**Indoor robot base: product brief**

**Who needs it**
- Developers of delivery, patrol and serving robots want a ready-made indoor base with differential drive. They mount their own body on top and write only their application.

**Work it must do**
- Carry 40 kg on the move and 60 kg on flat concrete.
- Reach 1.2 m/s; run 8 h at an average of 40 W.
- Cross 20 mm thresholds; climb and descend 10° ramps with 40 kg.
- Find its own way, see low objects ahead, and respect magnetic boundary strips on the floor.
- Feel contact on its front and front corners at 10 N or less.
- One press stops the drives, even if software hangs.

**Limits**
- Turn on the spot within a 600 mm circle.
- Mounting face at most 270 mm above the floor.
- Base at most 25 kg.
- Dry indoor floors; drinks may be spilt on top.
- Battery pack certified to UN 38.3.
- Battery changed without removing the payload.

**Must fit**
- Existing payload bodies: eight M3 screws at (±160, −131), (±149, −77), (±149, 67) and (±160, 115) mm from the turning centre; front is negative.
- Payload supply: 24 V at 9.5 A, 12 V at 2 A.
- Existing dock: 25.5 V, 6 A, sprung contacts 74 and 124 mm above the floor. The robot may arrive 35 mm off to either side.

**Volume and cost**
- 1,500 a year.
- Works cost: 1,800 euros. Tooling repaid within 3,000 bases.

**Shop and suppliers**
- We assemble and test in house. Regular suppliers cover castings, plastics, machining, extrusions, sheet metal, forming, rubber, springs, circuit boards, welding and coating.

The designer's answer:

**What the ramp, the threshold and the payload ask**

1. **Loads.** I size for 25 kg of base plus 40 kg.
   - A 10° ramp asks 65 × 9.81 × sin 10° = 111 N, before rolling resistance.
   - A standing 60 kg is 590 N on the plate.

**Turning inside 600 mm**

2. **Drive axle in the middle, casters at the corners.** The bumper's corner then sweeps a radius of 269 mm. With the axle 150 mm further back, the same body would sweep 398 mm, a circle of about 800 mm.

3. **Motors inside the wheels.**
   - With 165 mm wheels, the ramp asks 111 / 2 × 0.0825 = 4.6 N m each. A bought hub servo gives 6 N m rated and 18 N m peak, so it needs no reducer.
   - 1.2 m/s is 139 rpm.
   - Geared motors 100 mm long would need 200 mm end to end. The side frames leave 191 mm, and the battery belongs there.

**Keeping the tyres on the floor**

4. **A rocker on each side carries the drive wheel and the front caster.**
   - On a rigid frame, a front caster on a 20 mm threshold lifts the mid axle by about 10 mm, and the tyres lose the floor.
   - Separately sprung drive wheels would follow the floor, but their grip would not grow with the payload.
   - The rocker's pivot lies 75 mm ahead of the axle and 75 mm behind the caster's swivel. Driving forward, a centred 40 kg adds 392 × 170/245 × 55/130 = 115 N to the tyres.

5. **Swing.** A caster on a 20 mm threshold turns the rocker 6°, and the foot of the ramp 7°. Rubber buffers touch at 8°. A drive wheel on the threshold asks 11°, the last 3 mm of it from the upper buffer. A captive spring plunger in each tail stands 1.5 mm clear of the floor plate. It takes nothing off the tyre on the level, and holds the body's rear down once that starts to rise.

6. **Rocker and pivot.** The rockers are milled 6061, 30 mm wide, and one pattern fits both sides. One turned C45 shaft runs through both side frames and so aims both wheels. With 60 kg aboard each pivot carries about 260 N. The tyre, 45 mm outboard of the rocker's middle, adds a tilt of about 6 N m. On two 20 × 14 mm bronze bushes 16 mm apart, the worse one sees 130 + 375 = 505 N, or 1.8 MPa.

7. **Holding the motor's shaft.** The 16 mm shaft goes up into a seat, and a 6.35 mm S355 cap closes it from below. Peak torque on the flat's 4.6 mm half-width asks 18 / 0.0046 = 3.9 kN. Four M6 screws at 4 N m give about 13 kN. The shaft is hollow, so they get no more.

8. **Casters.** Bought 63.5 mm casters have a radius of 31.75 mm, above the 20 mm edge. At 60 kg a front one carries the most, 260 × 75/130 = 150 N and its own weight, against a rating of 50 kg.

**Carrying 590 N without a cast chassis**

9. **Bent sheet frame.** A cast chassis over 400 mm long needs a large die, which 3,000 bases would have to repay. Laser-cut and bent S235 needs no dedicated tool. Floor plate, two bridges and two side frames make a box with an aluminium deck. Four posts stand over the side frames' flanges, so the payload's weight bypasses the open middle of the deck.

10. **Payload plate in 4.76 mm 6061.** Taken as a beam over the 280 mm between post rows, 590 N gives 41 N m. Over 1,465 mm³ that is 28 MPa, before the holes. Steel of that thickness would add nearly 4 kg and take a 22 kg base past 25 kg.

**Seeing out, and feeling a touch**

11. **Main lidar in the gap.** The body ends at 197 mm and the plate's underside is at 232 mm. The lidar scans between them at 211 mm. On top of the plate it would be blinded by the payload. A second lidar, tilted 12°, meets the floor 0.8 m ahead. A depth camera looks through the front panel, and two magnetic sensors read the floor strips.

12. **Floating bumper.**
    - It moves 5 mm on two shoulder screws in acetal guides. Two microswitches trip after 3 mm.
    - Each return spring gives 0.146 N/mm × 26 mm = 3.8 N there; with the switches, about 8 N in all.
    - The guides are slotted behind a 4 mm land, so a corner hit rocks the bumper.
    - Rated thrust is 2 × 6 / 0.0825 = 145 N. Rubber pads land on the guides and on a post behind each corner.

**A skin that must repay its moulds**

13. **Moulded where shape pays, cut where it is flat.** Shell, bumper and panels need ledges, bosses and ribs. A thermoformed skin would need these added and trimmed on every base. The top cover is flat, so it is cut from ABS sheet and needs no mould. The duct's two halves share one.

**Power and leads**

14. **Battery.** A bought 22.2 V, 18 Ah pack holds 400 Wh, or 10 h at 40 W. It lies low between the wheels and plugs itself in as its tray rises.

15. **Leads.**
    - Motor leads leave through the hollow shafts, with slack for the rockers.
    - Leads to the plate rise in a rear duct and plug into three deck sockets, so the plate comes off with its wiring.
    - Four kinds of board are made: controller, motor driver, dock and lights. Computer, hub, cameras and lidars are bought.

**Making**

- Laser and bend: frame, battery tray and strap, cases and brackets, with bend radii close to the sheet's thickness in steel and 4 mm in the deck.
- Laser, flat: payload plate, caster arms, caps, bumper stops, lids, heat spreader, top cover, camera window.
- Milled: rockers, bumper guides, charging bars.
- Turned: posts, pivot shaft, sleeves.
- Injection moulded: shell, bumper, panels, lenses, duct, cable cone; drafted walls, with main inside radii of 1.5 mm on shell, bumper and panels.
- Die-cut pads, coiled springs, reflowed FR4 boards.

**Assembly and service**

1. Press in nuts and standoffs. Fit the magnetic sensors to the floor plate, depth camera, low lidar and driver to the bridges, and the bridges to the floor plate.
2. Slide side frames and rockers on the pivot shaft; screw this unit down. Add rear casters and motors.
3. Fit the bumper stops, then the bumper from the front.
4. Hang the controller under the deck, lower the deck, fit the posts, plug in the leads.
5. Fit shell, top cover, front half of the duct and front panel.
6. Fit the equipped payload plate, plug it in from behind and close the duct. Plug in the rear panel's dock board and stop button, and fit the panel.
7. Screw the battery in from below.

A motor comes out downward once its leads are unplugged and its cap is off. The controller is reached with rear panel, plate, duct, top cover and lid removed.

**Check against the brief**

- 40 kg moving: motor torque met; ride to be tested. 60 kg standing: met by the plate and caster figures above, if centred.
- 1.2 m/s: not shown. It asks 139 rpm, and the motor's maker has yet to state its speed under load on a nearly empty pack. 8 h: 10 h by capacity at 40 W. Holding the wheels' brakes open may add 400 / 8 − 40 = 10 W at most, to be checked. Even without them, 8 h takes 320 / 400 = 80% of a new, full pack. The dock ends the charge at 24.87 V and the pack ages, so the wear at which it is replaced has to be worked out.
- 20 mm threshold: swing met; crossing missed. It may stall when slow or on a smooth floor. With 40 kg it may pitch over at 1 m/s or more. Larger front casters, of a size to be worked out, must end their own stall. A tyre still needs a grip of √(82.5² − 62.5²) / 62.5 = 0.86 to climb a square edge slowly. Rubber can't be counted on for that at a smooth edge, so a grippier tread or larger wheels have to be worked out, then tested. The controller keeps to 0.5 m/s unless the tilted lidar sees level floor. With 0.2 s to react, 0.56 m of its 0.8 m is left to slow down in, which asks (1.2² − 0.5²) / (2 × 0.56) = 1.1 m/s².
- 10° ramp: torque met. Grip to be tested; descending nose first needs an estimated 0.65.
- Navigation, low objects, floor strips: to be tested.
- Contact at 10 N: about 8 N calculated; friction to be tested.
- Stop without software: to be tested. The button opens the drive relay's coil and the driver's enable line. On the plate a payload could cover it, so it sits in the rear panel, 155 mm above the floor. Its head ends 9.5 mm short of the charging bars' faces, so that a flat dock doesn't press it.
- 600 mm circle: met, about 540 mm. 270 mm height: met, 237 mm.
- 25 kg: to be tested. The base is specified at 22 kg, but a tally of the pieces gives about 24 kg, so the first one is weighed, with all that the open points add to it.
- Spills: missed on the computer, whose lid has 18 open vents right over the board. They need a hood or a place in the case's sides, with the cooling worked out again; the rest is to be tested. UN 38.3: to be confirmed by the pack's test report.
- Battery change: not met yet. Four M4 screws free the tray with the payload on, but the base must be raised. With 60 kg aboard that is 85 kg, so a locking lift for 100 kg has to come with the base. The base rolls forward on to its platform up a 5° ramp, which asks 85 × 9.81 × sin 5° = 73 N. Chocks hold the tyres, as nothing else does once the battery is out. The tray comes down through a window between the wheels, 190 mm wide and 170 mm long.
- Payload holes: positions met, but the payload must bridge equipment that stands 51 mm above the plate; the buyer has yet to say whether the existing bodies do. Payload supply: 24 V missed, as that rail is the pack's own, 25.2 V when full and 22.2 V nominal. It needs a 24 V converter; currents and the 12 V are to be tested. Dock: heights met, with bars at 74 and 124 mm; sideways reach met, as 94 / 2 − 35 leaves 12 mm of bar; charging to be tested.
- Cost and tooling: not costed. The sheet frame, cut top cover and shared left and right pieces serve both, but the 1,800 euros and the repayment within 3,000 bases have to be worked out before release.

**Weak spots**

- Standing on a ramp is missed, as there is no parking brake. A loaded base creeps there, and 2.5 s after all power is gone it rolls freely, so it must not be stopped or switched off on a ramp. Each drive wheel needs a brake that closes without power and holds more than 4.6 N m. Its place, in the hub or beside the rocker, has to be worked out; about 1 kg is left for both and for all else that the open points add to the base.
- Peak draw is 48 A on a 50 A fuse, and the pack's own peak is 50 A. The driver's current limit has to be worked out for a warm fuse and a low pack.
- The bumper reports a touch; it cannot stop the base within 5 mm. The lidars and the depth camera slow it first. The controller enforces this by the lidars, which it reads itself: whatever the application asks, it allows only a speed from which the base can stop short of what they see standing higher than a threshold. Only on to the dock does it allow a creep.
- A payload that is tall, or centred well ahead of the axle, cuts the margin against tipping under braking. Braking must be capped, even on the stop button or when lost power closes the wheels' brakes; the cap can't lie below the 111 / 65 = 1.7 m/s² of brakes that hold the ramp, so limits to the payload's height and place have to be worked out with it.

**Open points**

- The model that follows has neither the larger front casters, nor the grippier tread or larger wheels, nor the wheels' brakes, nor the computer's guard against spills, nor the payload's 24 V converter, nor the lift, whose platform is still to be drawn.
- The casters and the choice between tread and larger wheels hold up the skin's moulds. The brakes, the braking cap with its limits to the payload, the guard against spills, the converter and the lift hold up the release.

design.py (build123d, millimetres) builds the pieces and their assembly, and ends with product, the parts list, where each made piece names the folder of its shop programs. Its other words: bodies: what moves as one, the first standing still; joins: how the copies of a body hold; joints: a tree, each at 0 in the pose drawn; stops: copies that meet at the end of a range; followers: pushed along until they touch; rolls: how it runs on the floor; springs: their two ends; cables: drawn only; order: each copy with the way it comes from, and how far; show: about six seconds of the product at work; along: threaded on before the wire is fixed; carries: the load of its use; yearly: how many are made in a year; spec: the ratings, loads, sizes and flows of such a product; drives: what moves each axis; tools: tool points with their payload. Part 1 of 4:

FILE: design.py
"""Indoor differential-drive robot base: two hub motors on rockers, four casters, two lidars and a payload plate."""
import functools
import math

from build123d import *

# The front is -y, and the robot's left is +x. The pieces of the skin share one origin, as they are cut from one master body.

# ---------------------------------------------------------------- skin
HEM, BODY_TOP, WALL, DRAFT, SEAM = 28, 197, 3, 1.2, 0.4
SIDE_BOW, END_BOW = 2200, 1500
BODY = (203, 216, 219, 72)  # outline at the hem: half width, front, rear, corner radius
BULGE, BULGE_DRAFT, BULGE_SHOULDER, BULGE_FADE, BULGE_END_X = (214, 205, 219.5, 82), 1, 147, 170, 136
NOSE_Y, NOSE_R, NOSE_LEAN, NOSE_SLOPE = -69, 38, 3, 1.3
HEM_SCREW_Y, HEM_SCREW_Z, HEM_SINK, FRONT_HEM_SCREW = 97, 38.5, 6.8, (-112, 40)
RIM, LEDGE, EAR_X, EAR_HALF, BAND_Y, BAND_W, PIP_D = 2, 14, 98, 50, 115, 28, 6  # the seat of the top cover; its band passes behind the controller's lid
COVER_Z, COVER_SCREW_PITCH = BODY_TOP - WALL, (224, 56)
FLAP_T, FLAP_DRAFT = 2.4, 0.6
INSIDE_R, SHUT_OFF = WALL / 2, 3  # the mouldings' inside corners, and the lean of faces on which a mould's halves shut
CHEEK_T, CHEEK_Y, PANEL_OPENING_Y, REAR_OPENING_Y = 2, 210.5, -190, 195  # a cheek stiffens each side of the rear opening, and its edge leans in from the hem

PANEL_HALF, PANEL_BOTTOM, PANEL_LEAN, PANEL_R = 147, 110, 5, 24
PANEL_FLAP = [(147.5, -225), (147.5, -200), (137, -156), (109, -152), (104, -110)]
PANEL_SCREW_X, PANEL_SCREW_Z, PANEL_SEAT_Y, PANEL_TAB_Y = 139.5, 187, -201, -197
SLOT, SLOT_Z, THROAT, THROAT_Y, MOUTH_Y = (96, 15), 168, (76, 14), -203, -213
FIELD_HALF, FIELD_ZS, FIELD_DEPTH, BEZEL = 133, (114, 189), 0.9, (112, 25)  # the panel's face is sunk within a rim, and round two bezels
BROW, POD = (130, 146, 16), (84, 115.5, 12)  # a brow round the slot and a pod round the window are sunk half as far: half width, lower edge, radius
WINDOW, WINDOW_Z, WINDOW_Y, WINDOW_T = (80, 17), 129, -211.5, 1.5
PANEL_RIB, PANEL_RIB_X, PANEL_RIB_ZS, PANEL_RIB_HALF, PANEL_RIB_GAP = 1.5, 56, (116.5, 149, 195), 125, 0.3  # they land on the front bridge's flange
PEG_AT, PEG_D, PEG_BORE, PEG_Y, PEG_GROMMET_D = (72, 127), 6, 3, -194, 10  # two pegs in grommets keep the panel's lower edge in
REAR_HALF = 106
REAR_FLAP = [(REAR_HALF + 1, 225), (REAR_HALF + 1, 211), (104, 197), (62, 196), (55, 189), (53.5, 164)]
REAR_SCREW_X, REAR_SEAT_Y, REAR_TAB_Y = 84, 210, 206
REAR_LOW_X, REAR_LOW_SEAT_Y, REAR_LOW_Y = 96, 212.5, 210
STOP_BUTTON_AT, STOP_BUTTON_SEAT_Y, STOP_BUTTON_NUT_Y = (36, 155), 215.5, 212  # no payload covers it here, and its head ends short of the charging bars' faces
BAR, BAR_CROWN, BAR_ZS, BAR_Y, BAR_SCREW_X, BAR_TAP = (94, 12, 17), 4, (74, 124), 220, 20, (6.2, 8)

BUMPER, BUMPER_TOP, BUMPER_END, BUMPER_END_R = (207, 228, 228, 76), 98, -129, 24
BUMPER_WALL, BUMPER_LIP, BUMPER_TRAVEL, BUMPER_GAP = 3, 14, 5, 8
NOTCH_RAKE = 2  # the shell's notch for the bumper opens so much more at the hem
LIGHT_Z, LIGHT_FROM, LIGHT_SPAN, LIGHT_TOP_W = 188, -1, 62, 6
CREASE_Z, SEAM_Y, SEAM_W = 179, -140.5, 3  # a step under each light, and a seam from the light's rear end down to the bumper
LIGHT_W, LIGHT_SHELF, LIGHT_SCREW_IN, LIGHT_SCREW_ANGLE, LIGHT_BOSS, LIGHT_BOARD_T = 12, 20, 9, 22, 1, 1.2

# ---------------------------------------------------------------- frame
THICK, THICK_R, THIN, THIN_R = 2.28, 2.3, 1.21, 1.2  # sheet gauges and their inner bend radii
FLOOR_EDGE = [(66, -207), (66, -125), (100, -105), (150, -123), (188, -123), (188, -97), (176, -81), (148, -81), (141, -78), (133, -70), (133, 150), (56, 150), (56, 200)]
FLOOR_TOP, AXLE_WINDOW, FLOOR_EAR = 34, (97, 24), (14, 6)  # an ear for each front hem screw: width, and height over the screw
FLOOR_Z = FLOOR_TOP - THICK
CASTER_H, CASTER_D, CASTER_W, CASTER_TRAIL, CASTER_PITCH, CASTER_PLATE, CASTER_HOLE = 84, 63.5, 24, 20, 48, 3, 56
CASTER_Y, FRONT_CASTER_X, REAR_CASTER_X = 150, 122, 98
CASTER_SWEEP, CASTER_SHIFT = 54, 15  # the room that a front caster swivels in, and how far its rocker carries it to the rear
BRIDGE_TOP = CASTER_H + THICK
FRONT_WEB_Y, BRIDGE_WEB_Y, BRIDGE_EDGE_Y, BRIDGE_FOOT, BRIDGE_SCREW_IN = -100, 88, 186, 22, 12
FRONT_FOOT_X, FRONT_SCREW_X, REAR_FOOT_X, REAR_SCREW_XS = (58, 82), 71, (76, 126), (87, 115)  # the bridges' feet
FRONT_TOP_HALF, FLANGE_Y, FLANGE_TOP, FLANGE_NOTCH = 86, -200, 138, (46, 119)  # the front bridge's top ends in a flange, notched for the depth camera
HANGER_XS, ARM_ROOT, ARM_EAR, ARM_GAP = (83, 104), 74, (32, 46), 0.15  # the rear bridge's hangers for the rear panel and arms for the shell
FRAME_X, FRAME_EDGE, FRAME_T, FRAME_R = 98, 132, 2.66, 2.6  # a side frame's outer face and the edge of its flanges
FRAME_TOP_YS, FRAME_LEG_YS, FRAME_HEEL_YS, FRAME_ARCH_Z = (-158, 160), (-80, -28), (108, 184), 106
FRAME_SCREW_X, FRAME_SCREW_YS, DECK_SCREW_YS, FRAME_WINDOWS = 115, (-69, -39), (-122, -48, 50, 118), [((60, 26), (8, 133)), ((56, 30), (122, 128))]
DECK_Z, DECK_T, DECK_R = 166, 3.04, 4
DECK_TOP = DECK_Z + DECK_T
DECK_EDGE = [(160, -165), (160, -112), (130, -96), (130, 96), (138, 110), (138, 168), (104, 196)]
GROMMET_X, GROMMET_Y, GROMMET_D = 44, -120, 16
CLIP, MOTOR_CLIP, CAMERA_CLIP_YS = (10, 6, 1.2), (60, 121), (-156, -30, 70)  # a cable clip's opening and wall, and where the clips stick
BUTTON_CLIP_X, BUTTON_CLIP_YS = 104, (100, 58)

# ---------------------------------------------------------------- drive and suspension
WHEEL_D, TYRE_W, TRACK, RIM_D = 165, 45, 320, 128
AXLE_Z = WHEEL_D / 2
SHAFT_D, SHAFT_FLAT, SHAFT_SHOULDER, SHAFT_END = 16, 6.5, 30, 62
# On each side a sprung rocker carries the drive wheel and the front caster. Its pivot lies well ahead of the load and high, so that the body doesn't dive,
# and no further ahead, so that the tyre keeps the grip to push its caster up a step
PIVOT_Y, PIVOT_Z, ROCK = -75, 116, 8  # the buffers touch here; a caster on a 20 mm step asks 6 degrees, and the foot of a 10 degree ramp 7
ROCK_SILL = 11  # the drive wheel on a 20 mm sill turns its rocker so far, and squeezes the upper buffer by 3
ROCKER_W, ROCKER_NOSE, ROCKER_TOP, ROCKER_BEVEL, ROCKER_R, ROCKER_TAP = 30, -106, 136, 16, 12, (16, 19)
TAIL_SLOPE, TAIL_STEP, TAIL_END, TAIL_Z = (-10, 22), (49, 54), 76, 73.5  # the tail carries the plunger and the lower buffer
SEAT_Z, SHAFT_SLOT, BORE_CHAMFER, CAP, CAP_PITCH = AXLE_Z - 6, 16.2, 0.5, (ROCKER_W, 44, 6.35), (15, 28)
CASTER_ARM_T, CASTER_ARM_END, ARM_PITCH = 12.7, -47, (15, 42)  # its screws stand round the pivot
BUSH_D, BUSH_BORE, BUSH_L, BUSH_FLANGE = 24, 20, 14, (28, 2)
PIVOT_D, SPIGOT_D, SPIGOT_L, SPIGOT_TAP, FIT, END_FLOAT = 19.05, 14, 22, (18, 22), 0.03, 0.2
SLEEVE_HEAD, SLEEVE_WEB, SLEEVE_CHAMFER = 2, 5, 0.5
BUFFER, BUFFER_YS, BUFFER_STUD, BUFFER_TAP = (20, 10, 20), (-24, 64.5), 10, (12, 15)  # foot, tip and height; the upper and the lower one
# A shoulder screw in each tail is a captive, preloaded plunger. It stands clear of the floor plate, so that it takes nothing off the tyre on the level,
# and holds the body's rear down as soon as that begins to rise
PLUNGER_Y, PLUNGER_GAP, PLUNGER_BORE, PLUNGER_TRAVEL = 42, 1.5, 6.2, 16
SHOULDER_L, SHOULDER_HEAD, PLUNGER_WASHER = 60, 4.5, (10, 5.3, 1)  # ISO 7379, 6 x 60; ISO 7089, M5
PLUNGER_Z = FLOOR_TOP + PLUNGER_GAP + SHOULDER_HEAD
TAIL_TOP = PLUNGER_Z + SHOULDER_L
SPRING_D, SPRING_WIRE, SPRING_COILS, SPRING_FREE, SPRING_L = 10, 1, 13, 56, SEAT_Z - PLUNGER_Z  # 18 N as fitted, 32 N at the buffer
ROCKER_X, CASTER_ARM_TOP = TRACK / 2 - SHAFT_SHOULDER - ROCKER_W / 2, CASTER_H + CASTER_ARM_T
SLEEVE_L, SLEEVE_SEAT = ROCKER_W + 2 * BUSH_FLANGE[1] + END_FLOAT, SPIGOT_L + 0.5 + SLEEVE_WEB

# ---------------------------------------------------------------- bumper guides
GUIDE, GUIDE_R, GUIDE_X, GUIDE_Z, GUIDE_FRONT, GUIDE_BORE, GUIDE_POCKET = (22, 51, CASTER_H - FLOOR_TOP), 2, 55, 54, -202, 6.2, (9, 12)
GUIDE_SCREW_YS, GUIDE_TAP = (22, 43), (11, 13)  # from its front face
GUIDE_LAND = 4  # behind this short bore the guide is slotted, so that the bumper rocks when a corner is hit
CUSHION, CUSHION_HOLE, CUSHION_Z, BUMPER_RIB = (GUIDE[0], 46, 4), 11.5, FLOOR_TOP + GUIDE[2] / 2, 1.6  # a rubber pad ends the travel, and gives 2 more
BOSS_Y = GUIDE_FRONT - CUSHION[2] - BUMPER_TRAVEL
# The ribs run from corner to corner, round the casters' sweep: height and edge of each, and the depth of its hollow before a caster
LONG_RIB, LONG_RIBS = 1.5, [(30, -211, 3.5), (42, -215, 3.5), (54, -214, 3.5), (66, -210, 2)]
HEM_RIB, HEM_RIB_XS = (36, -213, 4), (64, 176)  # a short one on each side braces the hem across that hollow, from one pad's box to the other
# Behind each corner a second pad lands, after the same travel, on a post that hangs from a bar under the front bridge
CORNER_PAD, CORNER_X, CORNER_Y, CORNER_Z, STOP_POST = (9, 38, CUSHION[2]), 179, -191, 53.5, (10, 6.4, 40)
STOP_T, STOP_LEG_X, STOP_YS, STOP_KNEE_X, STOP_SCREW_YS = 6.35, (68, 86), (-204, -189, -130), 158, (-186, -138)
STOP_POST_Y = CORNER_Y + CORNER_PAD[2] + BUMPER_TRAVEL + STOP_POST[0] / 2
SWITCH_X, SWITCH_Y, SWITCH_PITCH, SWITCH_T = 112, -195, 9.5, 6.4  # it lies on that bar
# A switch trips 3 into its finger's travel, and a corner's pad lands at 4. Its lever has room for 7.6, and a rib under the finger meets the bar at 6
OVERTRAVEL = 6
LEVER_PIVOT, LEVER_L, LEVER_TIP, LEVER_W, FINGER_X = (-7.2, -8.3), 26, 1.3, 3.6, 130
LEVER_ANGLE, SWITCH_Z = math.degrees(math.asin((SWITCH_Y + LEVER_PIVOT[1] - BOSS_Y - LEVER_TIP) / LEVER_L)), CASTER_H + SWITCH_T / 2
RETURN_D, RETURN_WIRE, RETURN_COILS, RETURN_FREE, RETURN_L = 8, 0.5, 9, 44, GUIDE_FRONT - BOSS_Y + GUIDE_POCKET[1]  # 8 N to trip
MAGNET_X, MAGNET_Y, MAGNET_EAR = 32, -197, 14

# ---------------------------------------------------------------- battery, boards and sensors
BATTERY, STRAP_W, STRAP_SCREW_PITCH, FUSE_X, FUSE_PITCH, FUSE_LIFT = (120, 138, 72), 50, (142, 30), 20, 60, 4
BATTERY_BOSS, BATTERY_BOSS_AT = (56, 12, 14), (10, 58)  # its leads leave here, within its outline
PLUG_X, PLUG_PITCH, PLUG, PLUG_FLANGE, PLUG_PIN = -32, 38, (14, 30, 5), 3, (4, 6.5)  # it plugs itself in as its tray rises
PLUG_NOSE, PLUG_KEY, PLUG_PLAY = (10, 26, 7.5), 3, 0.2  # the pack's live sleeves lie deep in this insulating nose, which is keyed by two cut corners
FOAM, FOAM_T, FOAM_GAP, PAD_R = (BATTERY[0] - 10, STRAP_W - 4), 3, 2, 3
TRAY_SCREW_PITCH, HATCH = (142, 100), (126, 146)  # the battery comes out downward on its tray
STRAP_Z, STRAP_FOOT = FLOOR_Z + BATTERY[2] + FOAM_GAP, STRAP_SCREW_PITCH[0] / 2 + 8
BOARD_T = 1.6
CASE, CASE_SCREW_PITCH = (156, 150, 38), (174, 110)  # the controller's case
CASE_HATCH, CASE_HATCH_Y = (152, 162), 13  # with plate, top cover and lid off, the plugs are reached and the board comes out
CONTROLLER, CONTROLLER_PITCH, CONTROLLER_Z = (148, 132), (138, 76), DECK_Z - CASE[2] + 8
DRIVER, DRIVER_PITCH, DRIVER_Y, DRIVER_Z = (118, 90), (108, 80), 141, BRIDGE_TOP + 8
SPREADER, SPREADER_PITCH, THERMAL_PAD, THERMAL_PAD_Y = (122, 92, 6.35), (106, 52), (104, 24, 2), -9  # its screws end below its face
SPREADER_NOTCH = (47, 27)  # it is cut away under the pins of all the driver's sockets
TERMINAL_HOLE, TERMINAL_X = (20, 11), 6.5  # each bar's lead is clamped straight on its brass
DOCK_BOARD, DOCK_Y, DOCK_Z, DOCK_HOLE_X = (110, 36), 206, sum(BAR_ZS) / 2, 33
LIDAR_Y, LIDAR_Z, LIDAR_PITCH, LIDAR_HOLE, LIDAR_BASE_H = -110, 181, 60, 80, 21
LOW_LIDAR_Y, LOW_LIDAR_Z, LOW_LIDAR_PITCH, LOW_LIDAR_BASE_H = -167, 146, 43, 23
LOW_LIDAR_TILT, LOW_LIDAR_WEB_Y, LOW_LIDAR_FOOT_SCREWS = 12, -135, [(-18, -125), (18, -125)]  # its scan meets the floor 0.8 m ahead
SENSOR_WEB_Y, SENSOR_SCREWS, DEPTH_SCREW_X = -186, [(-30, -176), (30, -176)], 30
# Where each lead is plugged in, along the controller's front and rear edges and on the driver
FRONT_SOCKETS = {"right light": -63, "main lidar": -47, "right bumper": -32, "right magnet": -19, "left magnet": 19, "left bumper": 32, "low lidar": 47, "left light": 63}
REAR_SOCKETS = {"battery": -62, "drives": -43, "dock": -24, "drive bus": -7, "hub": 7, "12 V": 21, "buttons": 42, "stop": 53, "payload": 64}
PACK_SOCKET = (-67, 8)  # upright, for the battery's data and thermistor
DRIVER_SOCKETS = {"power": (0, -35), "right motor": (-32, -35), "left motor": (32, -35), "right encoder": (-36, 38), "left encoder": (36, 38), "bus": (0, 38)}
# The payload plate's leads plug into three panel sockets on the deck, inside the duct: body, screw pitch, height above and below
HARNESS_SOCKET, HARNESS_Y, USB_SOCKET, USB_X, USB_Y = ((28, 11), 42, 8, 12), 154, ((13, 8), 26, 2, 14), 17, 173

# ---------------------------------------------------------------- payload plate and what stands on it
PLATE, PLATE_TOP, PLATE_T, PLATE_SINK = (194, 212, 211, 72), 237, 4.76, 13.5
PLATE_Z = PLATE_TOP - PLATE_T
POST_X, POST_Y, POST_D, POST_HOLE = 122, 140, 15.875, 20
POST_STUD, POST_RELIEF, POST_TAP, POST_FLATS, POST_FLAT_L, POST_CHAMFER, STUD_CHAMFER = 12, (4.6, 2), (14, 18), 13, 8, 0.4, 0.7
POST_L = PLATE_Z - DECK_TOP
PAYLOAD_HOLES = [(160, -131), (149, -77), (149, 67), (160, 115)]  # eight M3, on both sides
SPARE_HOLES = [(174, -151), (174, 2), (160, -8), (175, 156), (74, 140), (100, -172)]
TIE_HOLE, TIE_HOLES, END_HOLES = 5, [(104, -105), (98, 120)], [(0, -205), (0, 204)]
DUCT, DUCT_Y, DUCT_WALL, DUCT_EAR_X, DUCT_EAR_Z, DUCT_SEAM_Z = (88, 46), 164, 2, 50, 208, 217
NUT_POCKET = (5.7, 1.2, 2)  # on each ear, for the nut or the screw's head: flats, wall, depth
DUCT_NOTCH = (10, 8)  # at both ends, for the leads that run under the plate
CONE_BASE, CONE_EDGE_R, CONE_D, CONE_TOP_D, CONE_H, CONE_WALL, CONE_SCREW_X, CONE_HOLE = (94, 54, 6.5), 1.5, 35, 19, 35, 2, 32, 20
COMPUTER, COMPUTER_AT, COMPUTER_SCREW_PITCH = (148, 104, 26), (47, 44), (165, 88)
LID_SCREW_PITCH, ANTENNA_AT, VENT, VENT_PITCH, VENT_AT = (110, 44), (-63, 38), (22, 3.4), 6.2, (16, -13)
ANTENNA_STUD, RADIO_AT = 6, (-26, 12)  # the stud's length, and the antenna's U.FL socket on the computer's board
LID_HOLES, LID_PIN_AT, LOCK_HOLES = [(0, 19), (54, 31)], (-18, 4), [(-46, 3.6), (-28, 17.5), (15, 17)]  # the last for the screws of locking plugs
SBC, SBC_PITCH, SBC_Z = (140, 98), (128, 70), PLATE_Z + 10
PORTS = {"supply": (-62, 9, 11), "USB pair": (-46, 14, 13), "USB": (-28, 14, 7), "card": (-7, 15, 3), "HDMI": (15, 15, 6), "RJ45": (36, 16, 13), "headset": (53, 7, 7), "reset": (63, 5, 5)}  # x, width, height
HUB, HUB_AT, HUB_SCREW_PITCH, HUB_PLUG_XS, HUB_PLUG_L, HUB_PLUG_Z = (75, 66, 24), (-92, 37), (86, 44), (-26, -3), 20, 13
BUTTON_X, BUTTON_YS, BUTTON_Z, BUTTON_LEG_X, BUTTON_LEG_YS = 140, (-8, 54), 281, 157, (10, 41)
CAMERA, CAMERA_Y, CAMERA_Z, CAMERA_PITCH, CAMERA_FOOT_SCREWS = (44, 15, 36), -201, 270, (56, 15), [(-10, -190), (10, -190)]
LEAD_SLOTS, BUTTON_LEAD_HOLE = [((20, 10), (0, -170), 90), ((26, 10), (2, 130), 0)], 8  # the slots pass a USB-A plug
OUTLET_AT, OUTLET_PITCH, OUTLET_HOLE = (124, 110), 26, 12  # the payload's socket for 24 V and 12 V, clear of the computer's plugs

UP, DOWN, FRONT, REAR = (0, 0, 1), (0, 0, -1), (0, -1, 0), (0, 1, 0)
SIDES = (-1, 1)
STANDING, HANGING = (Align.CENTER, Align.CENTER, Align.MIN), (Align.CENTER, Align.CENTER, Align.MAX)
CLEAR = {2: 2.4, 2.2: 2.5, 2.5: 2.9, 3: 3.4, 4: 4.5, 5: 5.5, 6: 6.6, 8: 9}  # clearance holes, ISO 273
CLINCH = {3: (4.2, 6.3, 1.5), 4: (5.4, 7.9, 2), 5: (6.4, 8.7, 2), 6: (8.7, 11, 4)}  # self-clinching nuts: hole, body, height
STANDOFF = {3: 4.2, 4: 7.1}  # holes for self-clinching standoffs


# ================================================================ helpers
def tan(degrees):
    return math.tan(math.radians(degrees))


def both(points):
    """The points and their mirror images about x = 0."""
    return [(side * p[0], *p[1:]) for p in points for side in SIDES]


def square(a, b, x=0, y=0):
    """The corners of a rectangle a by b about (x, y)."""
    return [(x + i * a / 2, y + j * b / 2) for j in SIDES for i in SIDES]


def mirrored(points):
    """A whole outline from its half at +x."""
    return [*points, *[(-x, y) for x, y in reversed(points)]]


def facing(point, way):
    """A place at that point whose z axis looks that way."""
    return Plane(point, x_dir=(1, 0, 0), z_dir=way).location


def on_level(points, z, way=UP):
    return [facing((x, y, z), way) for x, y in points]


def level(z):
    return Plane.XY.offset(z)


def across_y(y):
    """A sketch plane at that y, with x and z as its axes; it looks toward -y."""
    return Plane.XZ.offset(-y)


def discs(points, d):
    """A sketch of round holes or bosses."""
    with BuildSketch() as sketch:
        with Locations(*points):
            Circle(d / 2)
    return sketch.sketch


def oblong(size, at=(0, 0), grow=0):
    with BuildSketch() as sketch:
        with Locations(at):
            SlotOverall(size[0] + 2 * grow, size[1] + 2 * grow)
    return sketch.sketch


def outline(points, radii=0):
    """A polygon with one radius at every corner, or a radius for each."""
    radii = radii if isinstance(radii, (list, tuple)) else [radii] * len(points)
    turns_left = sum(a[0] * b[1] - a[1] * b[0] for a, b in zip(points, [*points[1:], points[0]])) > 0
    with BuildSketch() as sketch:
        Polygon(*(points if turns_left else points[::-1]), align=None)
        for point, radius in zip(points, radii):
            if radius:
                fillet(sketch.vertices().sort_by_distance(point)[0], radius)
    return sketch.sketch


def patch(x0, y0, x1, y1, radii=0):
    return outline([(x0, y0), (x1, y0), (x1, y1), (x0, y1)], radii)


def strip(points, t, r):
    """The section of a bent sheet: the points follow one face, and the metal lies to their left."""
    ways = [(Vector(b) - Vector(a)).normalized() for a, b in zip(points, points[1:])]
    lefts = [Vector(-w.Y, w.X) for w in ways]
    other = [tuple(Vector(p) + (a + b) * (t / (1 + a.dot(b))))[:2] for p, a, b in zip(points, lefts[:1] + lefts, lefts + lefts[-1:])]
    outer = [a.cross(b).Z > 0 for a, b in zip(ways, ways[1:])]
    return outline([*points, *other[::-1]], [0, *[r + t * o for o in outer], 0, 0, *[r + t * (not o) for o in outer[::-1]], 0])


def turned(points):
    """A solid of revolution about z from (radius, z) points."""
    with BuildPart() as part:
        revolve(Plane.XZ * outline(points), Axis.Z)
    return part.part


def tapped_hole(d, pitch, depth, drilled):
    """The room of a blind hole, tapped and drilled to those depths down from z = 0, with its drill's point."""
    core = round(d - pitch, 1) / 2
    return turned([(0, 0), (d / 2, 0), (d / 2, -depth), (core, -depth), (core, -drilled), (0, -drilled - core * tan(31))])


def corner_centre(half, end, radius):
    """The centre of the corner radius between a side bow and an end bow."""
    a, b = Vector(half - SIDE_BOW, 0), Vector(0, end - END_BOW)
    way, ra, rb = (b - a).normalized(), SIDE_BOW - radius, END_BOW - radius
    along = (ra**2 - rb**2 + (b - a).length ** 2) / (2 * (b - a).length)
    return a + way * along + Vector(-way.Y, way.X) * math.sqrt(ra**2 - along**2)


def plan(shape, inset=0):
    """An outline seen from above: bowed sides and ends, joined by corner radii."""
    half, front, rear, radius = shape
    on_side, on_end = {}, {}
    for sy, end in ((-1, front), (1, rear)):
        centre = corner_centre(half, end, radius)
        for found, bow in ((on_side, Vector(half - SIDE_BOW, 0)), (on_end, Vector(0, end - END_BOW))):
            p = centre + (centre - bow).normalized() * (radius - inset)
            found.update({(sx, sy): (sx * p.X, sy * p.Y) for sx in SIDES})
    with BuildSketch() as sketch:
        with BuildLine():
            for s in SIDES:
                RadiusArc(on_side[s, -s], on_side[s, s], inset - SIDE_BOW)
                RadiusArc(on_side[s, s], on_end[s, s], inset - radius)
                RadiusArc(on_end[s, s], on_end[-s, s], inset - END_BOW)
                RadiusArc(on_end[-s, s], on_side[-s, s], inset - radius)
        make_face()
    return sketch.sketch


def lean(z):
    """How far the shell's wall has come in at that height."""
    return (z - HEM) * tan(DRAFT)


# ---------------------------------------------------------------- patterns
POSTS = square(2 * POST_X, 2 * POST_Y)
CASTERS = both([(FRONT_CASTER_X, -CASTER_Y), (REAR_CASTER_X, CASTER_Y)])
CASTER_SCREWS = [p for x, y in CASTERS for p in square(CASTER_PITCH, CASTER_PITCH, x, y)]
REAR_CASTER_SCREWS = {name: both([(REAR_CASTER_X + s * CASTER_PITCH / 2, CASTER_Y + k * CASTER_PITCH / 2) for k in SIDES]) for name, s in (("inner", -1), ("outer", 1))}
DECK_SCREWS, FRAME_SCREWS = (both([(FRAME_SCREW_X, y) for y in ys]) for ys in (DECK_SCREW_YS, FRAME_SCREW_YS))
BRIDGE_SCREWS = both([(FRONT_SCREW_X, FRONT_WEB_Y + BRIDGE_SCREW_IN), *[(x, BRIDGE_WEB_Y - BRIDGE_SCREW_IN) for x in REAR_SCREW_XS]])
STOP_SCREWS, STOP_POSTS, PEGS = both([(sum(STOP_LEG_X) / 2, y) for y in STOP_SCREW_YS]), both([(CORNER_X, STOP_POST_Y)]), both([PEG_AT])
SWITCH_SCREWS = [(s * SWITCH_X + k * SWITCH_PITCH / 2, SWITCH_Y) for s in SIDES for k in SIDES]
PLUG_SCREWS, PLUG_POLES = [(PLUG_X, s * PLUG_PITCH / 2) for s in SIDES], [s * PLUG[1] / 4 for s in SIDES]
PANEL_SOCKETS = [(HARNESS_SOCKET, (0, HARNESS_Y)), *[(USB_SOCKET, p) for p in both([(USB_X, USB_Y)])]]
SOCKET_SCREWS = [(x + s * kind[1] / 2, y) for kind, (x, y) in PANEL_SOCKETS for s in SIDES]
GUIDE_SCREWS = both([(GUIDE_X, GUIDE_FRONT + y) for y in GUIDE_SCREW_YS])
MAGNET_SCREWS, FUSE_SCREWS = both([(MAGNET_X, MAGNET_Y + MAGNET_EAR)]), [(FUSE_X + s * FUSE_PITCH / 2, 0) for s in SIDES]
COVER_SCREWS, STRAP_SCREWS, CASE_SCREWS = square(*COVER_SCREW_PITCH), square(*STRAP_SCREW_PITCH), square(*CASE_SCREW_PITCH)
LIDAR_SCREWS, LOW_LIDAR_SCREWS = square(LIDAR_PITCH, LIDAR_PITCH, 0, LIDAR_Y), square(LOW_LIDAR_PITCH, LOW_LIDAR_PITCH)
LOW_LIDAR_PLACE, GROMMETS = Location((0, LOW_LIDAR_Y, LOW_LIDAR_Z), (LOW_LIDAR_TILT, 0, 0)), both([(GROMMET_X, GROMMET_Y)])
SBC_SCREWS, CONE_SCREWS = square(*SBC_PITCH, *COMPUTER_AT), both([(CONE_SCREW_X, DUCT_Y)])
BUTTON_SCREWS = [(BUTTON_LEG_X + 8.5, y) for y in BUTTON_LEG_YS]
OUTLET_SCREWS = [(OUTLET_AT[0] + s * OUTLET_PITCH / 2, OUTLET_AT[1]) for s in SIDES]
CASE_FOOT_SCREWS, BRACKET_FOOT_SCREWS = [*square(*COMPUTER_SCREW_PITCH, *COMPUTER_AT), *square(*HUB_SCREW_PITCH, *HUB_AT), *OUTLET_SCREWS], BUTTON_SCREWS + CAMERA_FOOT_SCREWS
KIT_SCREWS, TRAY_SCREWS, CASE_LID_SCREWS = CASE_FOOT_SCREWS + BRACKET_FOOT_SCREWS, square(*TRAY_SCREW_PITCH), both([(CASE_SCREW_PITCH[0] / 2, 0)])
LENS_R, LENS_CENTRE = BODY[3] - lean(LIGHT_Z), corner_centre(BODY[0], BODY[1], BODY[3])
LIGHT_PLACES = [Location((s * LENS_CENTRE.X, -LENS_CENTRE.Y, LIGHT_Z), (0, 0, -90 + s * (90 - LIGHT_FROM - LIGHT_SPAN / 2))) for s in SIDES]
LIGHT_SCREWS = [tuple(Vector(LENS_R - LIGHT_SCREW_IN, 0).rotate(Axis.Z, s * LIGHT_SCREW_ANGLE))[:2] for s in SIDES]


# ================================================================ master body
@functools.cache
def skin(inset=0, bottom=HEM, top=BODY_TOP):
    """The body without its side bulges."""
    with BuildPart() as part:
        extrude(level(bottom) * plan(BODY, inset + lean(bottom)), amount=top - bottom, taper=DRAFT)
    return part.part


@functools.cache
def bulges(inset=0, bottom=HEM):
    """The raised sides: a bevelled shoulder that runs round the rear corner and ends in a low step, and a bevelled nose."""
    drop, rise = inset / 4, (BULGE_FADE - BULGE_SHOULDER) / (BULGE[0] - BODY[0] + 2)
    sections = [level(z) * plan(BULGE, inset + (z - HEM) * tan(BULGE_DRAFT)) for z in (bottom, BULGE_SHOULDER - drop)]
    sections.append(level(BULGE_FADE - drop) * plan(BODY, inset + lean(BULGE_FADE) + 0.25))
    noses = []
    for x in (BULGE_END_X + inset, BULGE[0] + 2):
        depth = BULGE[0] - x - inset * 1.2
        y, top = NOSE_Y - depth * NOSE_SLOPE, BULGE_SHOULDER - 9 + depth * rise
        points = [(y, 0), (300, 0), (300, top + 40), (y + top * tan(NOSE_LEAN), top)]
        noses.append(Plane.YZ.offset(x) * outline(points, [0, 0, 0, NOSE_R + depth * 1.2]))
    with BuildPart() as part:
        loft(sections, ruled=True)
        loft(noses, ruled=True, mode=Mode.INTERSECT)
        mirror(about=Plane.YZ)
    return part.part


def panel_profile(grow=0):
    """The front panel seen from the front."""
    half = [(PANEL_HALF + grow + (z - BODY_TOP) * tan(PANEL_LEAN), z) for z in (PANEL_BOTTOM - grow, BODY_TOP + 10)]
    return outline(mirrored(half), [PANEL_R + grow, 0, 0, PANEL_R + grow])


def rear_profile(grow=0):
    """The rear panel seen from behind; its sides open upward for the shell's draft."""
    return outline(mirrored([(REAR_HALF + grow + (z - BODY_TOP) * tan(FLAP_DRAFT), z) for z in (HEM - 5, BODY_TOP + 10)]))


def flap_plan(half, grow=0):
    """A panel's top flap seen from above."""
    with BuildSketch() as sketch:
        add(outline(mirrored(half)))
        if grow:
            offset(amount=grow, kind=Kind.INTERSECTION)
    return sketch.sketch


def bumper_profile(grow=0, back=0, rake=0):
    """The bumper seen from the side; its top and its hem rise rearward for draft."""
    front, end = -BUMPER[1] - 10, BUMPER_END + grow + back
    rise = (end - front) * tan(FLAP_DRAFT)
    points = [(front, HEM - grow), (end + rake, HEM + rise - grow), (end - 2, BUMPER_TOP + grow + rise), (front, BUMPER_TOP + grow)]
    return outline(points, [0, 0, BUMPER_END_R + grow, 0])


def tilted(y, z, end):
    """A plane through (y, z) that rises away from the front (-1) or the rear (1) by the flaps' draft."""
    return Plane((0, y, z), x_dir=(1, 0, 0), z_dir=(0, end * tan(FLAP_DRAFT), 1))


def flap_plane(end, depth=0):
    return tilted(end * BODY[1], BODY_TOP - 0.5 - depth, end)


def sector(inner, outer, grow=0):
    """The stretch of a corner that a light takes, about the corner's centre and the light's middle."""
    apex, reach = -grow / math.sin(math.radians(LIGHT_SPAN / 2)), 2 * LENS_R
    with BuildSketch() as sketch:
        Circle(outer)
        Circle(inner, mode=Mode.SUBTRACT)
        add(outline([(apex, 0), *[(apex + reach, s * reach * tan(LIGHT_SPAN / 2)) for s in SIDES]]), mode=Mode.INTERSECT)
    return sketch.sketch


def hem_plane(side, depth=0, end=1):
    """The surface at a hem screw, or that far under it: the bulge's at the rear (1), the body's at the front (-1)."""
    (y, z), half, draft = ((HEM_SCREW_Y, HEM_SCREW_Z), BULGE[0], BULGE_DRAFT) if end > 0 else (FRONT_HEM_SCREW, BODY[0], DRAFT)
    way = Vector(side * math.sqrt(SIDE_BOW**2 - y**2), y).normalized()
    point = Vector(side * (half - SIDE_BOW), 0, z) + way * (SIDE_BOW - (z - HEM) * tan(draft))
    return Plane(point - way * depth, x_dir=(-way.Y, way.X, 0), z_dir=way)


HEM_SCREWS = [hem_plane(s, end=end) for end in (1, -1) for s in SIDES]


# ================================================================ skin
def panel_opening(end, profile, y, z):
    """A panel's outline, from the front (-1) or the rear (1) in to a plane through (y, z) that leans inward as it rises."""
    with BuildPart() as part:
        extrude(across_y(end * (BODY[1] + 14)) * profile, amount=end * 45)
        split(bisect_by=Plane((0, y, z), x_dir=(1, 0, 0), z_dir=(0, end, tan(SHUT_OFF))), keep=Keep.TOP)
    return part.part


def shell_room(wall, radius=0):
    """The inside of the shell, less the shelves of the lights and the cheeks of the rear opening."""
    with BuildPart() as room:
        loft([level(z) * plan(BODY, wall + lean(z)) for z in (HEM - 1, PANEL_BOTTOM, COVER_Z - wall)])
        for place in LIGHT_PLACES:
            extrude(place * level(-wall) * sector(LENS_R - LIGHT_SHELF, LENS_R + 5, wall - 0.5), amount=10, taper=-1, mode=Mode.SUBTRACT)
        add(panel_opening(1, rear_profile(SEAM + CHEEK_T * wall / WALL), CHEEK_Y, HEM), mode=Mode.SUBTRACT)
        if radius:
            walls = room.faces().filter_by(lambda f: f.bounding_box().size.Z > LIGHT_Z - HEM - wall and f.geom_type != GeomType.PLANE)
            rim = [e for f in walls for e in f.edges() if sum(e in g.edges() for g in walls) == 1 and e.center().Z > HEM]
            fillet(rim, radius)
        add(bulges(wall, HEM - 1))
    return room.part


def shell_openings():
    """What is open upward in the shell: the cover's seat, two hatches, the lights' pockets and both panels' openings."""
    with BuildSketch() as hatches:
        add(plan(BODY, lean(BODY_TOP) + LEDGE))
        add([patch(s * EAR_X, -EAR_HALF, s * 2 * BODY[0], BAND_Y, [12, 0, 0, 0]) for s in SIDES], mode=Mode.SUBTRACT)
        with Locations((0, BAND_Y)):
            Rectangle(3 * BODY[0], BAND_W, mode=Mode.SUBTRACT)
    with BuildPart() as part:
        extrude(level(COVER_Z) * plan(BODY, lean(BODY_TOP) + RIM), amount=10)
        extrude(level(COVER_Z - WALL - 0.5) * hatches.sketch, amount=WALL + 2)
        for place in LIGHT_PLACES:
            extrude(place * sector(LENS_R - LIGHT_SHELF - 3, LENS_R + 5, 0.2), amount=12, taper=-1)
        add([panel_opening(-1, panel_profile(SEAM), PANEL_OPENING_Y, COVER_Z - WALL), panel_opening(1, rear_profile(SEAM), CHEEK_Y, HEM)])
        extrude(across_y(REAR_OPENING_Y) * (rear_profile(SEAM) & patch(-BODY[0], COVER_Z - WALL - 0.5, BODY[0], BODY_TOP + 10)), amount=REAR_OPENING_Y - BODY[2])
    return part.part


def bumper_notch():
    with BuildPart() as part:
        extrude(Plane.YZ * bumper_profile(2, BUMPER_GAP - 2, NOTCH_RAKE), amount=BULGE[0] + 30, both=True)
    return part.part


def corner_seams():
    """Both are open upward, so the cavity draws off them."""
    front, low, high = -BODY[1], BUMPER_TOP - 10, BODY_TOP + 1
    with BuildPart() as part:
        extrude(Plane.YZ * outline([(front, CREASE_Z), (SEAM_Y - SEAM_W, CREASE_Z), (SEAM_Y - SEAM_W + 1, low), (SEAM_Y - 1, low), (SEAM_Y, high), (front, high)]), amount=BODY[0], both=True)
        add(skin(SEAM, HEM, BODY_TOP + 10), mode=Mode.SUBTRACT)
    return part.part


@functools.cache
def shell_moulding():
    sill, inside = PANEL_BOTTOM - SEAM, lean(PANEL_BOTTOM) + WALL - BODY[1]
    lip = [(-1, -2.6), (2.5, -2.6), (2.5, 0), (2.4, 4.5), (0.6, 4.5), (0.5, -0.3), (-1, -0.3)]  # backs the front panel's lower edge
    with BuildPart() as part:
        add(skin())
        fillet(part.edges().group_by(Axis.Z)[-1], 1.2)
        add(bulges())
        add(shell_room(WALL, INSIDE_R), mode=Mode.SUBTRACT)
        add(shell_openings(), mode=Mode.SUBTRACT)
        add(bumper_notch(), mode=Mode.SUBTRACT)
        add(corner_seams(), mode=Mode.SUBTRACT)
        extrude(Plane.YZ * Pos(inside, sill) * outline(lip), amount=30, both=True)
        extrude(level(COVER_Z) * discs([(0, BAND_Y)], PIP_D), amount=WALL, taper=1)  # the sprue's stub locates the top cover
        extrude(level(COVER_Z) * discs(COVER_SCREWS, CLEAR[4]), amount=-WALL, mode=Mode.SUBTRACT)
        for place in LIGHT_PLACES:
            extrude(place * level(-WALL - LIGHT_BOSS) * discs(LIGHT_SCREWS, 5.6), amount=2 * LIGHT_BOSS, taper=-1)
            extrude(place * discs(LIGHT_SCREWS, CLEAR[2.2]), amount=-WALL - LIGHT_BOSS, mode=Mode.SUBTRACT)
    return part.part


def make_shell():
    with BuildPart() as part:
        add(shell_moulding())
        with Locations(*[p.location for p in HEM_SCREWS]):
            CounterSinkHole(CLEAR[3] / 2, HEM_SINK / 2, 2 * WALL, 90)
    return part.part


def make_top_cover():
    with BuildPart() as part:
        with BuildSketch(level(COVER_Z)):
            add(plan(BODY, lean(BODY_TOP) + RIM + SEAM))
            add([flap_plan(PANEL_FLAP, SEAM), flap_plan(REAR_FLAP, SEAM), oblong(DUCT, (0, DUCT_Y), SEAM)], mode=Mode.SUBTRACT)
            for place in LIGHT_PLACES:
                add(Pos(0, 0, -LIGHT_Z) * place * sector(LENS_R - LIGHT_TOP_W - SEAM, LENS_R + 5, SEAM), mode=Mode.SUBTRACT)
            add([discs([(0, LIDAR_Y)], LIDAR_HOLE), discs(POSTS, POST_HOLE), discs(COVER_SCREWS, CLEAR[4]), discs([(0, BAND_Y)], PIP_D + 2 * SEAM)], mode=Mode.SUBTRACT)
        extrude(amount=WALL)
    return part.part


def panel_blank(end, profile, flap):
    """A panel cut from the master body at the front (-1) or the rear (1), with its flap over the top."""
    with BuildPart() as room:
        add(skin(WALL, HEM - 1, BODY_TOP + 10))
        split(bisect_by=flap_plane(end, FLAP_T), keep=Keep.BOTTOM)
        fillet(room.faces().sort_by(Axis.Z)[-1].edges(), INSIDE_R)
    with BuildPart() as part:
        add(skin(0, HEM, BODY_TOP + 10))
        split(bisect_by=flap_plane(end), keep=Keep.BOTTOM)
        fillet(part.faces().sort_by(Axis.Z)[-1].edges(), 2)
        add(room.part, mode=Mode.SUBTRACT)
        extrude(flap_plan(flap), amount=BODY_TOP + 10, dir=UP, mode=Mode.INTERSECT)
        extrude(across_y(0) * profile, amount=2 * BODY[1], both=True, mode=Mode.INTERSECT)
    return part.part


def throat(wall=0):
    """The slot narrows toward the low lidar."""
    with BuildPart() as part:
        loft([across_y(y) * oblong((size[0] + wall, size[1]), (0, SLOT_Z), wall) for size, y in ((THROAT, THROAT_Y), (SLOT, MOUTH_Y))])
        extrude(across_y(MOUTH_Y) * oblong((SLOT[0] + wall, SLOT[1]), (0, SLOT_Z), wall), amount=3)
    return part.part


def sunk_field(depth, spared=()):
    with BuildSketch() as field:
        add(outline(mirrored([(FIELD_HALF + (z - FIELD_ZS[1]) * tan(PANEL_LEAN), z) for z in FIELD_ZS]), [PANEL_R - 6, 4, 4, PANEL_R - 6]))
        with Locations((0, SLOT_Z), (0, WINDOW_Z)):
            RectangleRounded(*BEZEL, 3, mode=Mode.SUBTRACT)
        for half, low, radius in spared:
            add(outline(mirrored([(half + (z - FIELD_ZS[1]) * tan(PANEL_LEAN), z) for z in (low, BODY_TOP)]), [radius, 0, 0, radius]), mode=Mode.SUBTRACT)
    with BuildPart() as part:
        extrude(across_y(PANEL_TAB_Y) * field.sketch, amount=25)
        add(skin(depth), mode=Mode.SUBTRACT)
    return part.part


def front_recesses():
    """The two screws' counterbores, the slot's throat and the window's seat."""
    with BuildPart() as part:
        add(throat())
        extrude(across_y(PANEL_SEAT_Y) * discs(both([(PANEL_SCREW_X, PANEL_SCREW_Z)]), 6.5), amount=12, taper=-1)
        extrude(across_y(WINDOW_Y) * oblong(WINDOW, (0, WINDOW_Z)), amount=8, taper=-1)
    return part.part


def panel_ribs():
    """A rib under the window and one over it, and two upright ones beside window and slot; they take a push past the depth camera to the frame"""
    (low, middle, high), half = PANEL_RIB_ZS, PANEL_RIB / 2
    ribs = [patch(-PANEL_RIB_HALF, low - half, PANEL_RIB_HALF, low + half), patch(-PANEL_RIB_X, middle - half, PANEL_RIB_X, middle + half)]
    with BuildPart() as part:
        for rib in ribs + [patch(s * PANEL_RIB_X - half, low, s * PANEL_RIB_X + half, high) for s in SIDES]:
            extrude(across_y(FLANGE_Y - PANEL_RIB_GAP) * rib, amount=14, taper=-0.6)
    return part.part


def make_front_panel():
    screws = both([(PANEL_SCREW_X, PANEL_SCREW_Z)])
    with BuildPart() as pegs:
        extrude(across_y(PEG_Y) * discs(PEGS, PEG_D), amount=20, taper=-0.7)
        chamfer(pegs.edges().group_by(Axis.Y)[-1], 0.6)
        extrude(across_y(PEG_Y) * discs(PEGS, PEG_BORE), amount=20, taper=0.7, mode=Mode.SUBTRACT)
    with BuildPart() as backing:  # bosses, the slot's throat and the window's frame
        add([panel_ribs(), pegs.part])
        extrude(across_y(PANEL_TAB_Y) * discs(screws, 10), amount=12, taper=-1)
        extrude(across_y(WINDOW_Y + 2.5) * oblong(WINDOW, (0, WINDOW_Z), 1.5), amount=8, taper=-1)
        add(throat(1.8))
        add(skin(1), mode=Mode.INTERSECT)
    with BuildPart() as part:
        add(panel_blank(-1, panel_profile(), PANEL_FLAP))
        add(backing.part)
        round_throat = lambda e: abs(e.center().X) < PANEL_RIB_X - 3 and abs(e.center().Z - SLOT_Z) < SLOT[1] and MOUTH_Y < e.center().Y < THROAT_Y - 3
        fillet(part.edges().filter_by(round_throat).filter_by(lambda e: e.bounding_box().size.Y < 3), 1)  # the throat's root
        add([front_recesses(), sunk_field(FIELD_DEPTH / 2)], mode=Mode.SUBTRACT)
        add(sunk_field(FIELD_DEPTH, [BROW, POD]), mode=Mode.SUBTRACT)
        extrude(level(COVER_Z - 2) * discs([(0, LIDAR_Y)], LIDAR_HOLE), amount=10, mode=Mode.SUBTRACT)
        extrude(across_y(THROAT_Y) * oblong(WINDOW, (0, WINDOW_Z), -2), amount=14, mode=Mode.SUBTRACT)
        extrude(across_y(PANEL_TAB_Y) * discs(screws, CLEAR[3]), amount=8, mode=Mode.SUBTRACT)
    return part.part

def make_camera_window():
    with BuildPart() as part:
        extrude(oblong(WINDOW, grow=-0.15), amount=WINDOW_T)
    return part.part


def rear_recesses():
    with BuildPart() as part:
        extrude(across_y(REAR_SEAT_Y) * discs(both([(REAR_SCREW_X, PANEL_SCREW_Z)]), 7.5), amount=-10, taper=-1)
        extrude(across_y(REAR_LOW_SEAT_Y) * discs(both([(REAR_LOW_X, HEM_SCREW_Z)]), 11), amount=-10, taper=-1)
        extrude(across_y(STOP_BUTTON_SEAT_Y) * discs([STOP_BUTTON_AT], 20), amount=-10, taper=-1)
    return part.part


def bar_seat(z, grow):
    return patch(-BAR[0] / 2 - grow, z - BAR[2] / 2 - grow, BAR[0] / 2 + grow, z + BAR[2] / 2 + grow, 2)


def bar_hollows(wall):
    """The raised seats of the charging bars are cored from behind"""
    with BuildPart() as part:
        for z in BAR_ZS:
            extrude(across_y(BAR_Y - wall) * bar_seat(z, 1 - wall), amount=8, taper=-1)
    return part.part


def make_rear_panel():
    upper, lower, dock = both([(REAR_SCREW_X, PANEL_SCREW_Z)]), both([(REAR_LOW_X, HEM_SCREW_Z)]), both([(DOCK_HOLE_X, DOCK_Z)])
    with BuildPart() as bosses:
        for y, places, d in ((REAR_TAB_Y, upper, 11), (REAR_LOW_Y, lower, 15), (DOCK_Y, dock, 6.2), (STOP_BUTTON_NUT_Y, [STOP_BUTTON_AT], 24)):
            extrude(across_y(y) * discs(places, d), amount=-14, taper=-1)
        add(skin(1), mode=Mode.INTERSECT)
    with BuildPart() as seats:
        for z in BAR_ZS:
            extrude(across_y(BAR_Y) * bar_seat(z, 1), amount=6, taper=-1)
        add(skin(2), mode=Mode.SUBTRACT)
    with BuildPart() as part:
        add(panel_blank(1, rear_profile(), REAR_FLAP))
        add([bosses.part, seats.part])
        add([rear_recesses(), bar_hollows(WALL)], mode=Mode.SUBTRACT)
        extrude(level(COVER_Z - 2) * oblong(DUCT, (0, DUCT_Y), SEAM), amount=10, mode=Mode.SUBTRACT)
        extrude(across_y(BAR_Y) * discs(upper, CLEAR[3]), amount=15, mode=Mode.SUBTRACT)
        extrude(across_y(BAR_Y) * discs([STOP_BUTTON_AT], 16.2), amount=15, mode=Mode.SUBTRACT)
        extrude(across_y(BAR_Y) * discs(lower + both([(BAR_SCREW_X, z) for z in BAR_ZS]), CLEAR[4]), amount=15, mode=Mode.SUBTRACT)
        for z in BAR_ZS:
            extrude(across_y(BAR_Y) * oblong(TERMINAL_HOLE, (0, z)), amount=WALL, taper=-1, mode=Mode.SUBTRACT)
        extrude(across_y(DOCK_Y) * discs(dock, 2.3), amount=-9, mode=Mode.SUBTRACT)
    return part.part


def bar_plan():
    """A charging bar seen from above: a flat back on y = 0 and a crowned contact face."""
    half, end = BAR[0] / 2, BAR[1] - BAR_CROWN
    with BuildSketch() as sketch:
        with BuildLine():
            Polyline((-half, end), (-half, 0), (half, 0), (half, end))
            ThreePointArc((half, end), (0, BAR[1]), (-half, end))
        make_face()
        fillet(sketch.vertices().group_by(Axis.Y)[-1], 3)
    return sketch.sketch


def make_charging_bar():
    with BuildPart() as part:
        extrude(bar_plan(), amount=BAR[2] / 2, both=True)
        with Locations(*[facing((k * BAR_SCREW_X, 0, 0), FRONT) for k in (-1, 0, 1)]):
            add(tapped_hole(4, 0.7, *BAR_TAP), mode=Mode.SUBTRACT)
    return part.part


def bumper_top(depth=0):
    return tilted(-BUMPER[1], BUMPER_TOP - 0.2 - depth, -1)


def bumper_body(inset, bottom):
    with BuildPart() as part:
        extrude(level(bottom) * plan(BUMPER, inset), amount=BUMPER_TOP)
        split(bisect_by=bumper_top(inset), keep=Keep.BOTTOM)
    return part.part


def lip_edge():
    """The inner edge of the bumper's top ledge, seen from above."""
    return Pos(0, BUMPER_LIP) * plan(BUMPER, BUMPER_WALL + 1)


def rib_box(x, y, z, size):
    """A hollow seat for a pad; its rim lies at that y."""
    (w, h), rib = (side / 2 for side in size[:2]), BUMPER_RIB
    with BuildPart() as part:
        extrude(across_y(y) * patch(x - w, z - h, x + w, z + h, PAD_R), amount=18, taper=-0.6)
        extrude(across_y(y) * patch(x - w + rib, z - h + rib, x + w - rib, z + h - rib, PAD_R - rib), amount=18, taper=0.6, mode=Mode.SUBTRACT)
    return part.part


def long_ribs():
    """They fill the corners, and leave the casters room to swivel over the rockers' whole swing, with the bumper pushed in."""
    reach = FRONT_CASTER_X + CASTER_SWEEP
    ribs = [(rib, (-BUMPER[0], BUMPER[0])) for rib in LONG_RIBS] + [(HEM_RIB, [s * x for x in HEM_RIB_XS]) for s in SIDES]
    with BuildPart() as part:
        for (z, edge, hollow), (x0, x1) in ribs:
            extrude(across_y(CORNER_Y) * patch(x0, z - LONG_RIB / 2, x1, z + LONG_RIB / 2), amount=BUMPER[1] + CORNER_Y, taper=-0.55)
            extrude(level(z) * patch(-reach, edge, reach, 0, [CASTER_SWEEP, CASTER_SWEEP, 0, 0]), amount=LONG_RIB, both=True, mode=Mode.SUBTRACT)
            extrude(level(z) * discs(both([(FRONT_CASTER_X, edge - hollow + CASTER_SWEEP)]), 2 * CASTER_SWEEP), amount=LONG_RIB, both=True, mode=Mode.SUBTRACT)
    return part.part


def make_bumper():
    bosses, rib, bar = both([(GUIDE_X, GUIDE_Z)]), BUMPER_RIB / 2, CASTER_H - STOP_T / 2
    with BuildPart() as inside:  # ribs, a box behind each pad, guide bosses and switch fingers
        add(long_ribs())
        for s in SIDES:
            add([rib_box(s * GUIDE_X, BOSS_Y, CUSHION_Z, CUSHION), rib_box(s * CORNER_X, CORNER_Y, CORNER_Z, CORNER_PAD)])
            extrude(across_y(STOP_YS[0] - OVERTRAVEL) * patch(s * STOP_LEG_X[0], bar - rib, s * CORNER_X, bar + rib), amount=18, taper=-0.6)
            extrude(across_y(BOSS_Y) * patch(s * FINGER_X - 5, SWITCH_Z - rib, s * FINGER_X + 5, SWITCH_Z + rib), amount=18, taper=-0.6)
        extrude(across_y(BOSS_Y) * discs(bosses, 10.6), amount=18, taper=-0.7)
        add(bumper_body(1, HEM), mode=Mode.INTERSECT)
    with BuildPart() as room:
        add(bumper_body(BUMPER_WALL, HEM - 3))
        fillet(room.faces().sort_by(Axis.Z)[-1].edges(), INSIDE_R)
    with BuildPart() as part:
        add(bumper_body(0, HEM - 2))
        fillet(part.faces().sort_by(Axis.Z)[-1].edges(), 3)
        add(room.part, mode=Mode.SUBTRACT)
        extrude(level(HEM) * lip_edge(), amount=BUMPER_TOP, mode=Mode.SUBTRACT)
        extrude(Plane.YZ * bumper_profile(), amount=BULGE[0] + 10, both=True, mode=Mode.INTERSECT)
        add(inside.part)
        extrude(across_y(BOSS_Y) * discs(bosses, 6), amount=14.2, taper=0.55, mode=Mode.SUBTRACT)  # for M5 heat-set inserts
    return part.part


def lens_sweep(section, radii=0, grow=0, draft=1):
    """A section, given by depth under the shell's face and height, swept along a light."""
    with BuildPart() as part:
        revolve(Plane.XZ * outline([(LENS_R - r, z) for r, z in section], radii), Axis.Z)
        extrude(sector(LENS_R / 2, LENS_R + 5, grow), amount=BODY_TOP - LIGHT_Z + 1, taper=draft, mode=Mode.INTERSECT)
    return part.part


def lens_underside():
    """From the edge of its flange to its lower edge."""
    roof, flange = BODY_TOP - LIGHT_Z - 2, COVER_Z - LIGHT_Z - 2
    return [(LIGHT_W, flange), (4, flange), (3.8, roof), (2.4, roof), (2, 0)]


def make_light_lens():
    top, under = BODY_TOP - LIGHT_Z, COVER_Z - LIGHT_Z
    section = [(0, 0), (top * tan(DRAFT), top), (LIGHT_TOP_W - 0.1, top), (LIGHT_TOP_W, under), (LIGHT_W - 0.1, under), *lens_underside()]
    with BuildPart() as part:
        add(lens_sweep(section, [0, 1.2] + [0] * 8))
        extrude(level(LIGHT_BOARD_T) * discs(LIGHT_SCREWS, 4.8), amount=under - 2 - LIGHT_BOARD_T, taper=-1)  # bosses that clamp the board
        extrude(discs(LIGHT_SCREWS, 1.7), amount=under, mode=Mode.SUBTRACT)
    return part.part


def make_light_board():
    with BuildPart() as part:
        with BuildSketch():
            add(sector(LENS_R - LIGHT_SHELF - 1, LENS_R - 2.6, -0.5))
            add(discs(LIGHT_SCREWS, CLEAR[2.2] + 0.2), mode=Mode.SUBTRACT)
        extrude(amount=LIGHT_BOARD_T)
    return part.part


def duct_notches():
    (deep, high), top = DUCT_NOTCH, PLATE_Z - DECK_TOP
    with BuildPart() as part:
        extrude(Plane.YZ * outline([(0, top - high), (deep, top - high + deep * tan(SHUT_OFF)), (deep, 2 * top), (0, 2 * top)], [0, 3, 0, 0]), amount=DUCT[0], both=True)
    return part.part


def make_duct_half():
    """Half of the column that takes the leads to the plate; it lies at +y of its parting face."""
    height, ear = PLATE_Z - DECK_TOP, DUCT_EAR_Z - DECK_TOP
    with BuildPart() as part:
        extrude(oblong(DUCT), amount=height)
        extrude(across_y(0) * patch(-DUCT_EAR_X - 6, ear - 7, DUCT_EAR_X + 6, ear + 7, 3), amount=-2.5)
        with BuildSketch(across_y(2.5)):
            with Locations(*both([(DUCT_EAR_X + 0.5, ear)])):
                RegularPolygon(NUT_POCKET[0] / 2 + NUT_POCKET[1], 6, major_radius=False)
                RegularPolygon(NUT_POCKET[0] / 2, 6, major_radius=False, mode=Mode.SUBTRACT)
        extrude(amount=-NUT_POCKET[2])
        extrude(oblong(DUCT, grow=-DUCT_WALL), amount=height, mode=Mode.SUBTRACT)
        extrude(level(DUCT_SEAM_Z - DECK_TOP) * (oblong(DUCT, grow=1) - oblong(DUCT, grow=-SEAM)), amount=1, mode=Mode.SUBTRACT)  # the seam above the ears
        add(duct_notches(), mode=Mode.SUBTRACT)
        split(bisect_by=Plane.XZ, keep=Keep.BOTTOM)
        extrude(across_y(0) * discs(both([(DUCT_EAR_X + 0.5, ear)]), CLEAR[3]), amount=-2.5, mode=Mode.SUBTRACT)
        extrude(Plane.YZ * outline([(0, 0), (DUCT[1], 0), (DUCT[1], 0.5)]), amount=DUCT[0], both=True, mode=Mode.SUBTRACT)  # draft
        extrude(Plane.YZ * outline([(0, height), (DUCT[1], height), (DUCT[1], height - 0.5)]), amount=DUCT[0], both=True, mode=Mode.SUBTRACT)
    return part.part


def cone_room(wall):
    foot, slope = CONE_BASE[2], (CONE_D - CONE_TOP_D) / 2 / (CONE_H - CONE_BASE[2])
    with BuildPart() as part:
        extrude(oblong(CONE_BASE, grow=-wall), amount=foot - wall, taper=2)
        add(turned([(0, 0), (CONE_D / 2 - wall + slope * foot, 0), (CONE_TOP_D / 2 - wall, CONE_H), (0, CONE_H)]))
        fillet(part.faces().filter_by(Plane.XY).sort_by(Axis.Z)[1].outer_wire().edges(), CONE_WALL / 2 if wall else CONE_EDGE_R)
        fillet(part.faces().filter_by(Plane.XY).sort_by(Axis.Z)[1].inner_wires()[0].edges(), CONE_WALL / 2 + wall)
    return part.part
